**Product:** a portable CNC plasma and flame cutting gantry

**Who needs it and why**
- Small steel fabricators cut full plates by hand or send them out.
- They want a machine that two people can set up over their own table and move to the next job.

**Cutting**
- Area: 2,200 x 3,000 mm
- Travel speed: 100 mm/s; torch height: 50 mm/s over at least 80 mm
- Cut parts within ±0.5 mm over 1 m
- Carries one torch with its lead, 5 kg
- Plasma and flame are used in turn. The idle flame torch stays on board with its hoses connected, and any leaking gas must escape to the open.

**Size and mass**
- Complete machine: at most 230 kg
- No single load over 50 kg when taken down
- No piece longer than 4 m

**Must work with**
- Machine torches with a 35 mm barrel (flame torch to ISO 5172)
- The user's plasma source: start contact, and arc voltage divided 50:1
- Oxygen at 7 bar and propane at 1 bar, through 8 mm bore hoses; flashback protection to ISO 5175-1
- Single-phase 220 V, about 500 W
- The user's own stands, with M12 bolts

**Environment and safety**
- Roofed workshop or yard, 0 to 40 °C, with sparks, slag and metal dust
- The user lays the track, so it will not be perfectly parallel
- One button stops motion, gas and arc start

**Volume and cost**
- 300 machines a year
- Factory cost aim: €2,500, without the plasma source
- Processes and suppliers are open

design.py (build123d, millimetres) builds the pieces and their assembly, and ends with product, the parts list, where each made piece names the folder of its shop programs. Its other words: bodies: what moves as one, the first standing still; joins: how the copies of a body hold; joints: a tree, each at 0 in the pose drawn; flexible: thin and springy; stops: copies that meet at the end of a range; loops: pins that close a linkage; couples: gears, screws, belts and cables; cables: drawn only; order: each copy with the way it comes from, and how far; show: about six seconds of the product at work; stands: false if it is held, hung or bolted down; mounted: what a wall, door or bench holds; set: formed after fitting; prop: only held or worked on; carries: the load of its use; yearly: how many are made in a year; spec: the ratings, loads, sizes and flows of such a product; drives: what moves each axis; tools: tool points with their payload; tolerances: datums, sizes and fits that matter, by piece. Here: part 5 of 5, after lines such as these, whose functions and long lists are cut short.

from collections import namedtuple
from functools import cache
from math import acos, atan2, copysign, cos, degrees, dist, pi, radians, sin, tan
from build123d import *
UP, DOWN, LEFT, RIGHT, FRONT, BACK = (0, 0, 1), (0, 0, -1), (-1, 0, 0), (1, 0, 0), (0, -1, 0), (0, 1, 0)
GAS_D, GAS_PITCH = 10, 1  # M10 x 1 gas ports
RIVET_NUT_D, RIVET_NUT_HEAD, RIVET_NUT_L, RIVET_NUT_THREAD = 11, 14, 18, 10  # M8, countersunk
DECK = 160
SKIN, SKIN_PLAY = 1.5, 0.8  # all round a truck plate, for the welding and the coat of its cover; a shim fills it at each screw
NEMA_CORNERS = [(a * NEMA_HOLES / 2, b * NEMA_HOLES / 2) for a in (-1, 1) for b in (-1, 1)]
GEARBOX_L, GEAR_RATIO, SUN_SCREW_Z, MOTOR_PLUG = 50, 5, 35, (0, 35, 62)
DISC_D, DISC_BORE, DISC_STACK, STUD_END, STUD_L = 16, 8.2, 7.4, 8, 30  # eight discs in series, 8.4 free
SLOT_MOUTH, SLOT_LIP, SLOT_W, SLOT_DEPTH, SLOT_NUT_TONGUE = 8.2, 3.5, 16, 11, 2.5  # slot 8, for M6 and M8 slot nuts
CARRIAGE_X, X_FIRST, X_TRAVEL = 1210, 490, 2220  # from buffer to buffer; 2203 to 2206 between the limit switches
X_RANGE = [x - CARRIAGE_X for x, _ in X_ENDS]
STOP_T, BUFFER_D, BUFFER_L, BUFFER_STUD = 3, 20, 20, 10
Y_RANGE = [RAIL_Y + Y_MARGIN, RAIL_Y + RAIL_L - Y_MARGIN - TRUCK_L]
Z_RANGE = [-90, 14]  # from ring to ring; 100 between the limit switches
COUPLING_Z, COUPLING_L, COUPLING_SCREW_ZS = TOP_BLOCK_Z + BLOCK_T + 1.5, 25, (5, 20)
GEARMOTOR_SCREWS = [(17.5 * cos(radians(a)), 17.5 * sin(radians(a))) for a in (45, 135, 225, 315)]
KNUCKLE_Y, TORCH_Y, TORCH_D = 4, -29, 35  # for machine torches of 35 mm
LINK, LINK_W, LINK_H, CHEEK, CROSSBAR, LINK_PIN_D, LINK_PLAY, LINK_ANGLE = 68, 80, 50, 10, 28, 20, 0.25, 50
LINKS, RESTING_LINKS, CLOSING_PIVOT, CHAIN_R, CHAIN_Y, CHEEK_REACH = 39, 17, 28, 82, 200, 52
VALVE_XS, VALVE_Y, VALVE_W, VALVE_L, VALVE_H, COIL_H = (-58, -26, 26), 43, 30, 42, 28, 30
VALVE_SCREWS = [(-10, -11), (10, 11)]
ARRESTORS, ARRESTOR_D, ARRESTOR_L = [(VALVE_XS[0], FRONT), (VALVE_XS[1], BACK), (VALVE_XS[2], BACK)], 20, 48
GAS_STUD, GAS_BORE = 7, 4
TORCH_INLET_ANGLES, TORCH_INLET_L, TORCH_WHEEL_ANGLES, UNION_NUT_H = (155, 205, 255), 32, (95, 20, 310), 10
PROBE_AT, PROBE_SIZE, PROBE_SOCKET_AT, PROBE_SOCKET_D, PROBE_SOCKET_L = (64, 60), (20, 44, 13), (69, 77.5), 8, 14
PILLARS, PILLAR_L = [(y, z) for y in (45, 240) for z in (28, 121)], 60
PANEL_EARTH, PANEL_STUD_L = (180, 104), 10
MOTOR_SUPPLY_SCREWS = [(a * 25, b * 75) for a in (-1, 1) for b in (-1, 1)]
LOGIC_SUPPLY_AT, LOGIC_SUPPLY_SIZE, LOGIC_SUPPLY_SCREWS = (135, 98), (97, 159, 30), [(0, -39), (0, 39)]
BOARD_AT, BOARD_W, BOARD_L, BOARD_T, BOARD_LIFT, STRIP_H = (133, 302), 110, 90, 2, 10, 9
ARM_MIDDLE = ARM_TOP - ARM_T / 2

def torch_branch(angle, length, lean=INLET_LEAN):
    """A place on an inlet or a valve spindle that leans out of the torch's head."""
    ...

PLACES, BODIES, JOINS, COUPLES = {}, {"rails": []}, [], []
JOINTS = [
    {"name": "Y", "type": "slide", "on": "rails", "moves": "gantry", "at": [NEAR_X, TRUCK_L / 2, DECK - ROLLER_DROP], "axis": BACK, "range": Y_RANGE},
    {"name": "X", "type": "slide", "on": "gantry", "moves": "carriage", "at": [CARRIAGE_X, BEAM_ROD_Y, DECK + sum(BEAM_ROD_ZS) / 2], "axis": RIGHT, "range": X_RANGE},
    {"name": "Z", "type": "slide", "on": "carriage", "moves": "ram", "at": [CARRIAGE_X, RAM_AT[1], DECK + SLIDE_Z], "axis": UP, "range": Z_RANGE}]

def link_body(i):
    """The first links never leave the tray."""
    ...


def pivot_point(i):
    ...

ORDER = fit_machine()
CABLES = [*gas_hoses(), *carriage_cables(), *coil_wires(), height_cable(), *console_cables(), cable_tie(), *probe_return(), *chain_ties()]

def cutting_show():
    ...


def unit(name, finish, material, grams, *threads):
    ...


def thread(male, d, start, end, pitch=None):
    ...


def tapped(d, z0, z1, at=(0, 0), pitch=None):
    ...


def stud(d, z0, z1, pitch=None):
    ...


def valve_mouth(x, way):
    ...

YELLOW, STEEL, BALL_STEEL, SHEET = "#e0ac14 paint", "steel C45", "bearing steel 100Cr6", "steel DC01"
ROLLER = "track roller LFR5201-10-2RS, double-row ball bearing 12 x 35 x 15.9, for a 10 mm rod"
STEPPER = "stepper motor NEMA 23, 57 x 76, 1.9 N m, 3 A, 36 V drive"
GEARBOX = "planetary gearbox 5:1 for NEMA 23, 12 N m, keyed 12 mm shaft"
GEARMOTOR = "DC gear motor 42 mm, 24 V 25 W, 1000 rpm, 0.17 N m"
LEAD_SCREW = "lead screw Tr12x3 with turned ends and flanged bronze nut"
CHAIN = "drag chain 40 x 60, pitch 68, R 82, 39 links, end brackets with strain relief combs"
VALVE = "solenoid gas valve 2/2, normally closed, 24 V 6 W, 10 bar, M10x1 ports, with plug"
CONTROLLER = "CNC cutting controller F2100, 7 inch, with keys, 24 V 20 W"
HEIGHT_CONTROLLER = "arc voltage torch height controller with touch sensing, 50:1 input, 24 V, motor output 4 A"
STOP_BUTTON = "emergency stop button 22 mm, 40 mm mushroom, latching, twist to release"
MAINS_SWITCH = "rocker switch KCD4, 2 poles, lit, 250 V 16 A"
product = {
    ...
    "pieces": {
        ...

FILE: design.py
        "Mesh spring": {"folder": "mesh_spring", "material": "spring steel", "finish": "steel"},
        "Carriage plate": {"folder": "carriage_plate", "material": "aluminium 6061-T6", "finish": "black anodised aluminium"},
        "Drive shelf": {"folder": "drive_shelf", "material": "aluminium 6061-T6", "finish": "aluminium"},
        "Striker": {"folder": "striker", "material": "mild steel S235", "finish": "blackened steel"},
        "Chain arm": {"folder": "chain_arm", "material": "mild steel S235", "finish": "zinc steel"},
        "Lower block": {"folder": "lower_block", "material": "aluminium 6061-T6", "finish": "aluminium"},
        "Upper block": {"folder": "upper_block", "material": "aluminium 6061-T6", "finish": "aluminium"},
        "Slide block": {"folder": "slide_block", "material": "aluminium 6061-T6", "finish": "aluminium"},
        "Lifter rod": {"folder": "lifter_rod", "material": "hardened shaft steel", "finish": "chrome"},
        "Ram": {"folder": "ram", "material": "hardened shaft steel", "finish": "chrome"},
        "Motor mount": {"folder": "motor_mount", "material": "mild steel S235", "finish": "zinc steel"},
        "Heat shield": {"folder": "heat_shield", "material": "stainless steel 304", "finish": "stainless steel"},
        "Torch arm": {"folder": "torch_arm", "material": "mild steel S235", "finish": "blackened steel"},
        "Torch clamp": {"folder": "torch_clamp", "material": "aluminium 6061-T6", "finish": "grey anodised aluminium"},
        "Torch cup": {"folder": "torch_cup", "material": "mild steel S235", "finish": YELLOW},
        "Cup floor": {"folder": "cup_floor", "material": "steel DC01", "finish": YELLOW},
        "Carriage hood": {"folder": "carriage_hood", "material": "steel DC01", "finish": YELLOW},
        "Carriage left side": {"folder": "carriage_left_side", "material": "steel DC01", "finish": YELLOW},
        "Carriage right side": {"folder": "carriage_right_side", "material": "steel DC01", "finish": YELLOW},
        "Console hood": {"folder": "console_hood", "material": "steel DC01", "finish": YELLOW},
        "Console outer side": {"folder": "console_outer_side", "material": "steel DC01", "finish": YELLOW},
        "Console inner side": {"folder": "console_inner_side", "material": "steel DC01", "finish": YELLOW},
        "Service cover": {"folder": "service_cover", "material": "steel DC01", "finish": YELLOW},
        "Connector panel": {"folder": "connector_panel", "material": "steel DC01", "finish": YELLOW},
        "Far hood": {"folder": "far_hood", "material": "steel DC01", "finish": YELLOW},
        "Far inner side": {"folder": "far_inner_side", "material": "steel DC01", "finish": YELLOW},
        "Far outer side": {"folder": "far_outer_side", "material": "steel DC01", "finish": YELLOW},
        "Hose duct": {"folder": "hose_duct", "material": "mild steel S235", "finish": YELLOW},
        "Electronics plate": {"folder": "electronics_plate", "material": "galvanised steel DX51D", "finish": "zinc steel"},
        "Relay board": {"folder": "relay_board", "material": "FR4", "finish": "green plastic"},
        "Rail bolt": {"bought": "ISO7380 M8x45"},
        "Beam stop screw": {"bought": "ISO10642 M5x40"},
        "Guard screw": {"bought": "ISO10642 M4x20"},
        "Rack screw": {"bought": "ISO10642 M4x25"},
        "Stop screw": {"bought": "ISO7380 M5x10"},
        "Bracket screw": {"bought": "ISO4762 M8x18"},
        "Beam screw": {"bought": "ISO4762 M8x18"},
        "Tray screw": {"bought": "ISO7380 M6x10"},
        "Switch screw": {"bought": "ISO4762 M3x12"},
        "Motor screw": {"bought": "ISO4762 M4x12"},
        "Gearbox screw": {"bought": "ISO10642 M4x12"},
        "Set screw": {"bought": "ISO4026 M4x5"},
        "Rod screw": {"bought": "ISO4026 M5x8"},
        "Spring screw": {"bought": "ISO4762 M6x65"},
        "Spring block screw": {"bought": "ISO4762 M5x35"},
        "Shelf screw": {"bought": "ISO10642 M5x20"},
        "Block screw": {"bought": "ISO4762 M5x20"},
        "Nut screw": {"bought": "ISO4762 M4x12"},
        "Ram screw": {"bought": "ISO4762 M5x35"},
        "Arm screw": {"bought": "ISO10642 M5x25"},
        "Mount screw": {"bought": "ISO4762 M5x12"},
        "Small screw": {"bought": "ISO4762 M3x8"},
        "Knuckle bolt": {"bought": "ISO4762 M8x55"},
        "Clamp screw": {"bought": "ISO4762 M5x35"},
        "Chain bolt": {"bought": "ISO7380 M5x16"},
        "Cover screw": {"bought": "ISO7380 M4x8", "finish": "zinc steel"},
        "Black screw": {"bought": "ISO7380 M4x10", "finish": "blackened steel"},
        "Motor supply screw": {"bought": "ISO7380 M4x14"},
        "Board screw": {"bought": "ISO7380 M3x6"},
        "Inlet screw": {"bought": "ISO7380 M3x8"},
        "Earth screw": {"bought": "ISO7380 M4x12"},
        "Roller nut": {"bought": "ISO7040 M10"},
        "Knuckle nut": {"bought": "ISO7040 M8"},
        "Stud nut": {"bought": "ISO7040 M8"},
        "Chain nut": {"bought": "ISO7040 M5"},
        "Buffer nut": {"bought": "ISO7040 M6"},
        "Jam nut": {"bought": "ISO4032 M6"},
        "Inlet nut": {"bought": "ISO4032 M3"},
        "Earth nut": {"bought": "ISO4032 M4"},
        "Roller washer": {"bought": "ISO7089 M10"},
        "Spring washer": {"bought": "ISO7089 M6"},
        "Dowel": {"bought": "ISO2338 6x16"},
        "Clinch nut": {"bought": "CLINCH M4"},
        "Gland": {"bought": "GLAND M16"},
        "Bearing outer ring": {"bought": "BEARING 608"},
        "Bearing inner ring": {"bought": "BEARING 608"},
        "Gland nut": unit("gland lock nut M16x1.5", "black plastic", "PA6", 2, tapped(16, 0, 4, pitch=1.5)),
        "Cord grip": unit("snap-in strain relief bushing for an 8 mm cable, 13 mm hole", "black plastic", "PA6", 1),
        "Rivet nut": {**unit("countersunk blind rivet nut M8, 11 mm hole", "zinc steel", "cold-heading steel C10C", 6,
                             tapped(8, RIVET_NUT_THREAD - RIVET_NUT_L, -RIVET_NUT_L)), "set": True},
        "Shoulder screw": unit("DIN 923 M6x4 slotted shoulder screw", "steel", STEEL, 7, stud(6, 0, -9)),
        "Beam nut": unit("T-slot nut M8, slot 8", "zinc steel", STEEL, 15, tapped(8, SLOT_NUT_TONGUE, -6)),
        "Beam stud": unit("stud DIN 938 M8x30", "zinc steel", STEEL, 13, stud(8, 0, -STUD_END), stud(8, STUD_L - 22, STUD_L)),
        "Disc springs": unit("stack of 8 disc springs DIN 2093 B 16 x 8.2 x 0.6 in series, 8.4 free", "blackened steel", "spring steel", 6),
        "Panel stud": unit("self-clinching earth stud M4x10, flush head", YELLOW, STEEL, 1, stud(4, SKIN, PANEL_STUD_L)),
        "Skirt shim": unit("slotted shim for M4, 10 x 16 x 0.8, from a set of 0.2 to 1.5", "stainless steel", "stainless steel 304", 1),
        "Tray nut": unit("T-slot nut M6, slot 8", "zinc steel", STEEL, 17, tapped(6, SLOT_NUT_TONGUE, -6)),
        "Pillar": unit("hexagon pillar M4 x 60, tapped at both ends", "zinc steel", STEEL, 20, tapped(4, 0, 12), tapped(4, PILLAR_L, PILLAR_L - 12)),
        "Board spacer": unit("hexagon spacer M3 x 10, male and female", "brass", "brass C360", 2, stud(3, 0, -6), tapped(3, BOARD_LIFT, BOARD_LIFT - 7)),
        "Buffer": unit("rubber buffer 20 x 20 with M6 x 10 stud", "black rubber", "rubber NR", 14, stud(6, 0, -BUFFER_STUD)),
        "Stop ring": unit("rubber stop ring for a 12 mm shaft, 24 x 10", "black rubber", "rubber NBR", 4),
        "Grommet": unit("rubber grommet for a 12 mm hole in 1.5 mm sheet", "black rubber", "rubber EPDM", 1),
        "Plate grommet": unit("rubber grommet for a 12 mm hole in 2 mm sheet", "black rubber", "rubber EPDM", 1),
        "Roller": unit(ROLLER, "steel", BALL_STEEL, 55),
        "Roller race": unit(ROLLER, "steel", BALL_STEEL, 23),
        "Stepper stator": unit(STEPPER, "black paint", STEEL, 760),
        "Stepper rotor": unit(STEPPER, "steel", STEEL, 320),
        "Gearbox case": unit(GEARBOX, "aluminium", STEEL, 520, *[tapped(4, z0, z1, at) for at in NEMA_CORNERS for z0, z1 in ((0, 10), (GEARBOX_L, GEARBOX_L - 10))]),
        "Gearbox output": unit(GEARBOX, "steel", STEEL, 180),
        "Gearbox sun": unit(GEARBOX, "steel", STEEL, 50, thread(False, 4, (10, 0, SUN_SCREW_Z), (4, 0, SUN_SCREW_Z))),
        "Shaft key": unit("parallel key DIN 6885 B 4x4x25", "steel", STEEL, 3),
        "Lead screw": unit(LEAD_SCREW, "steel", STEEL, 125),
        "Lead nut": unit(LEAD_SCREW, "bronze", "phosphor bronze", 50),
        "Coupling": unit("helical beam coupling 8 to 8, 19 x 25", "aluminium", "aluminium 7075-T6", 15, *[thread(False, 4, (9.5, 0, z), (4, 0, z)) for z in COUPLING_SCREW_ZS]),
        "Lifter motor": unit(GEARMOTOR, "zinc steel", STEEL, 430, *[tapped(3, 0, 8, at) for at in GEARMOTOR_SCREWS]),
        "Lifter motor shaft": unit(GEARMOTOR, "steel", STEEL, 35),
        "Ball bushing": unit("linear ball bushing LM12UU, 12 x 21 x 30", "steel", BALL_STEEL, 40),
        "Circlip": {**unit("circlip DIN 472 21x1", "blackened steel", "spring steel", 1), "flexible": True},
        "Ram bush": unit("wrapped PTFE-lined bush 25 x 28 x 12", "bronze", "phosphor bronze", 14),
        "Chain link": unit(CHAIN, "#222226 plastic", "PA6-GF30", 100),
        "Fixed chain end": unit(CHAIN, "#222226 plastic", "PA6-GF30", 44),
        "Moving chain end": unit(CHAIN, "#222226 plastic", "PA6-GF30", 44),
        "Chain pin": unit(CHAIN, "#d9a441 plastic", "PA6", 3),
        "Valve body": unit(VALVE, "brass", "brass CW617N", 210, *[tapped(4, 0, 8, at) for at in VALVE_SCREWS],
                           *[thread(False, GAS_D, (0, s * VALVE_L / 2, VALVE_H / 2), (0, s * (VALVE_L / 2 - 10), VALVE_H / 2), GAS_PITCH) for s in (-1, 1)]),
        "Valve coil": unit(VALVE, "black plastic", "PBT-GF30", 90),
        "Valve plug": unit(VALVE, "#b9bcbf plastic", "PC", 15),
        "Hose tail": unit("hose union M10x1 with O-ring, union nut and barbed tail for 6 mm hose", "brass", "brass C360", 30, stud(GAS_D, 0, -GAS_STUD, GAS_PITCH)),

        "Fuel hose tail": unit("hose union M10x1 with O-ring, left-hand union nut and barbed tail for 6 mm hose", "brass", "brass C360", 30, stud(GAS_D, 0, -GAS_STUD, GAS_PITCH)),
        "Supply tail": unit("hose union M10x1 with O-ring, left-hand union nut and barbed tail for 8 mm hose", "brass", "brass C360", 32, stud(GAS_D, 0, -GAS_STUD, GAS_PITCH)),
        "Torch tail": unit("barbed cone tail for 6 mm hose, with union nut M10x1", "brass", "brass C360", 12, tapped(GAS_D, -GAS_STUD, 0, pitch=GAS_PITCH)),
        "Fuel torch tail": unit("barbed cone tail for 6 mm hose, with left-hand union nut M10x1", "brass", "brass C360", 12, tapped(GAS_D, -GAS_STUD, 0, pitch=GAS_PITCH)),
        "Ferrule": unit("crimp ferrule for 6 x 10 hose", "stainless steel", "stainless steel 304", 6),
        "Supply ferrule": unit("crimp ferrule for 8 x 13 hose", "stainless steel", "stainless steel 304", 8),
        "Flashback arrestor": unit("flashback arrestor with non-return valve, ISO 5175-1, 20 x 55, M10x1 with O-ring, 10 bar", "brass", "brass CW617N", 95,
                                   stud(GAS_D, 0, -GAS_STUD, GAS_PITCH), tapped(GAS_D, ARRESTOR_L, ARRESTOR_L - 10, pitch=GAS_PITCH)),
        "Outlet arrestor": unit("oxygen flashback arrestor with non-return valve, male inlet, ISO 5175-1, 20 x 55, M10x1 with O-ring, 10 bar", "brass", "brass CW617N", 95,
                                stud(GAS_D, 0, -GAS_STUD, GAS_PITCH), tapped(GAS_D, ARRESTOR_L, ARRESTOR_L - 10, pitch=GAS_PITCH)),
        "Flame torch": unit("short three-hose machine cutting torch, 35 mm barrel, with needle valves, left-hand fuel inlet and propane mixing nozzle, ISO 5172", "brass", "brass CW617N", 620,
                            *[thread(True, GAS_D, *[torch_branch(a, TORCH_INLET_L - z).position for z in (GAS_STUD + 2, 0)], GAS_PITCH) for a in TORCH_INLET_ANGLES]),
        "Y piece": unit("barbed brass Y hose connector, 8 to 2 x 6 mm, with M4 foot, cleaned for oxygen", "brass", "brass CW617N", 29, tapped(4, -LINK_H / 2, 10 - LINK_H / 2)),
        "Controller": unit(CONTROLLER, "#2b2729 plastic", "ABS", 1250),
        "Screen": unit(CONTROLLER, "#1c1b19 plastic", "glass", 150),
        "Keypad": unit(CONTROLLER, "#58585c plastic", "PC", 20),
        "Function pad": unit(CONTROLLER, "#4c4a4e plastic", "PC", 10),
        "Number key": unit(CONTROLLER, "#c9c9c9 plastic", "PC", 1),
        "Letter key": unit(CONTROLLER, "#cdb53c plastic", "PC", 1),
        "Edit key": unit(CONTROLLER, "#85858a plastic", "PC", 1),
        "Lift key": unit(CONTROLLER, "#2f72bd plastic", "PC", 1),
        "Function key": unit(CONTROLLER, "#2e2a24 plastic", "PC", 1),
        "Gas key": unit(CONTROLLER, "#3d9fb0 plastic", "PC", 1),
        "Close key": unit(CONTROLLER, "#cc5266 plastic", "PC", 1),
        "Start key": unit(CONTROLLER, "#1f7d45 plastic", "PC", 1),
        "Halt key": unit(CONTROLLER, "#c23f3a plastic", "PC", 1),
        "Height controller": unit(HEIGHT_CONTROLLER, "#2f2b2e paint", SHEET, 1500),
        "Height lid": unit(HEIGHT_CONTROLLER, "#a9b2bd paint", SHEET, 290),
        "Height panel": unit(HEIGHT_CONTROLLER, "#8f8c84 plastic", "PC", 40),
        "Height display": unit(HEIGHT_CONTROLLER, "#4a403e plastic", "PC", 5),
        "Height knob": unit(HEIGHT_CONTROLLER, "black plastic", "ABS", 4),
        "Manual": {**unit("operating manual in its sleeve", "#e6ebf2 plastic", "card", 220), "prop": True},
        "Stop button": unit(STOP_BUTTON, "chrome", "zinc", 35, stud(22, 0, -14, pitch=1)),
        "Stop mushroom": unit(STOP_BUTTON, "#d42a2e plastic", "PC", 15),
        "Stop contacts": unit("contact block for the stop button, 2 NC, 24 V 6 A", "black plastic", "PA6 V0", 40, tapped(22, -SKIN, -15, pitch=1)),
        "Mains inlet": unit("mains inlet IEC 60320 C14, 250 V 10 A, with fuse T5A", "black plastic", "PA6 V0", 20),
        "Mains switch": unit(MAINS_SWITCH, "#3a1c18 plastic", "PA6 V0", 14),
        "Rocker": unit(MAINS_SWITCH, "#d8452f plastic", "PC V0", 2),
        "Plasma socket": unit("panel socket GX16, 4 poles, 125 V 5 A, for the plasma source's start and divided arc voltage", "chrome", "zinc", 12, stud(16, 0, -10, pitch=1)),
        "Socket nut": unit("panel nut M16x1", "chrome", "brass C360", 3, tapped(16, 0, 3, pitch=1)),
        "Limit switch": unit("flat inductive proximity sensor 30 x 18 x 10, all metals, 5 mm, 24 V, NPN NC", "#d98a1e plastic", "PBT-GF30", 20),
        "Motor supply": unit("enclosed power supply LRS-350-36, 230 V in, 36 V 9.7 A out, with fan", "aluminium", "aluminium 5052-H32", 760,
                             *[tapped(4, 0, 6, at) for at in MOTOR_SUPPLY_SCREWS]),
        "Logic supply": unit("enclosed power supply LRS-150-24, 230 V in, 24 V 6.5 A out", "aluminium", "aluminium 5052-H32", 480,
                             *[tapped(3, 0, 6, at) for at in LOGIC_SUPPLY_SCREWS]),
        "Stepper driver": unit("stepper driver DM542, 20 to 50 V, 4.2 A", "black paint", "aluminium 6063-T6", 280),
        "Contactor": unit("flanged contactor, coil 24 V 2 W, 2 poles 48 V DC 20 A", "#55585c plastic", "PA6 V0", 130),
        "Mains filter": unit("mains filter 250 V 6 A", "zinc steel", SHEET, 130),
        "Junction box": unit("passive distribution box, 12 cores in, 7 keyed sockets and an earth terminal, 24 V 6 A", "#55585c plastic", "PA6 V0", 60),
        "Plate probe": unit("potted ohmic touch sensor for a plasma torch's cap, isolated, 24 V, NPN", "black plastic", "PBT-GF30", 20),
        "Probe socket": unit("insulated 4 mm panel socket, M8x0.75", "black plastic", "PA6 V0", 3, stud(PROBE_SOCKET_D, 0, -PROBE_SOCKET_L, 0.75)),
        "Probe socket nut": unit("panel nut M8x0.75", "chrome", "brass C360", 1, tapped(PROBE_SOCKET_D, 0, 3, pitch=0.75)),
    },
    # Each pair is screwed together and set square; its dowel holes are then drilled and reamed through both, and those of the first piece eased to a slip fit.
    "tolerances": {"together": [["Beam bracket", "Near truck plate"], ["Beam bracket", "Far truck plate"], ["Lower block", "Carriage plate"]]},
    "bodies": BODIES,
    "joins": JOINS,
    "joints": JOINTS,
    "couples": COUPLES,
    "loops": [{"between": [link_body(CLOSING_PIVOT - 1), link_body(CLOSING_PIVOT)], "at": pivot_point(CLOSING_PIVOT), "axis": BACK}],
    "stops": [{"joint": "X", "at": X_RANGE[0], "between": ["Striker-1", "Buffer-1"]},
              {"joint": "X", "at": X_RANGE[1], "between": ["Striker-1", "Buffer-2"]},
              {"joint": "Y", "at": Y_RANGE[0], "between": ["Console hood-1", "Buffer-3"]},
              {"joint": "Y", "at": Y_RANGE[1], "between": ["Console hood-1", "Buffer-5"]},
              {"joint": "Z", "at": Z_RANGE[0], "between": ["Slide block-1", "Stop ring-1"]},
              {"joint": "Z", "at": Z_RANGE[1], "between": ["Slide block-1", "Stop ring-3"]}],
    # A stepper gives 1.2 N m at 318 rpm and 1.9 N m at rest; x 5 x 0.9 over the pinion's 15 mm that is 360 and 570 N.
    # The lifter's 0.17 N m on a lead of 3 mm, at an efficiency of a third, is 115 N; the screw holds by itself.
    "drives": [{"joint": "Y", "by": ["Stepper stator-1", "Stepper rotor-1"], "rated": 360, "peak": 570, "speed": 100},
               {"joint": "Y", "by": ["Stepper stator-2", "Stepper rotor-2"], "rated": 360, "peak": 570, "speed": 100},
               {"joint": "X", "by": ["Stepper stator-3", "Stepper rotor-3"], "rated": 360, "peak": 570, "speed": 100},
               {"joint": "Z", "by": ["Lifter motor-1", "Lifter motor shaft-1"], "rated": 115, "peak": 300, "speed": 50}],
    "tools": [{"on": "Torch clamp-1", "at": [CARRIAGE_X, TORCH_Y, DECK + ARM_MIDDLE], "payload_kg": 5}],
    "carries": [{"on": ["Torch clamp-1"], "newtons": 50}],
    # Supply rails
    #   220 V, 2.5 A: inlet with fuse T5A, two-pole rocker, filter, both supplies; 3 x 1 mm2. Earth has a stud each on the connector panel, the electronics plate and the shell.
    #   36 V, 9.7 A: motor supply, contactor, three DM542 drivers of 4.2 A peak; 2 x 1.5 mm2.
    #   24 V, 6.5 A: logic supply, relay board (fuse 5 A), and from there controller, height controller, valves and switches; 2 x 1 mm2.
    # Loads and inputs
    #   Near Y motor: driver 3, 4 x 0.75 mm2 inside the console. Far Y motor: driver 2, through the beam's hollow. Both share one step signal.
    #   X motor: driver 1, through gland and drag chain.
    #   Lifter motor: the height controller's 4 A bridge, grey cable, relay board, multicore in the chain, junction box.
    #   Fuel, preheat and cutting oxygen valves: relays K1 to K3, multicore, junction box. Plasma start: relay K4, round socket.
    #   X and Y limit switches: their own leads to the relay board, and on to the controller. Z limit switches: junction box, multicore, height controller.
    #   Arc voltage: the plasma source's 50:1 divider, round socket, relay board, a screened pair of the grey cable (4 x 0.5 + 12 x 0.14 mm2), height controller.
    #   Plate probe: the plasma torch's cap lead, probe socket, plate probe, junction box, multicore, relay board, height controller.
    #     Its return: the work, the table, the table's bond to the shell's earth stud, the electronics plate's stud, the multicore's green and yellow core, junction box, probe.
    #   A plasma cut: the controller gives START; the height controller lowers until the cap touches, lifts to pierce height, closes K4 and answers ARC_OK.
    #     HOLD freezes the height at corners. A touch during the cut lifts the torch and gives CRASH, which stops X and Y.
    #   Stop button: one contact opens the 24 V of the contactor, of all four relays and of the height controller. The other opens the controller's stop input,
    #     which ends the steps and drops every output until the start key is pressed. Either alone stops the motors, the gas and the arc.
    #   The gantry is squared by running both trucks slowly against the front buffers.
    #   The steppers run open loop: there are no brakes or encoders. The only fan is the motor supply's own.
    "cables": CABLES,
    "order": ORDER,
    "show": cutting_show(),
    "stands": False,
    "mounted": ["Base tube-1", "Base tube-2"],
    "spec": {"grams": 202000, "volts": 220, "watts": 500,
             "flows": [{"of": gas, "bar": bar, "in": valve_mouth(x, BACK), "out": valve_mouth(x, FRONT), "bore": 3}
                       for x, gas, bar in zip(VALVE_XS, ("oxygen", "oxygen", "propane"), (7, 7, 1))]},
}
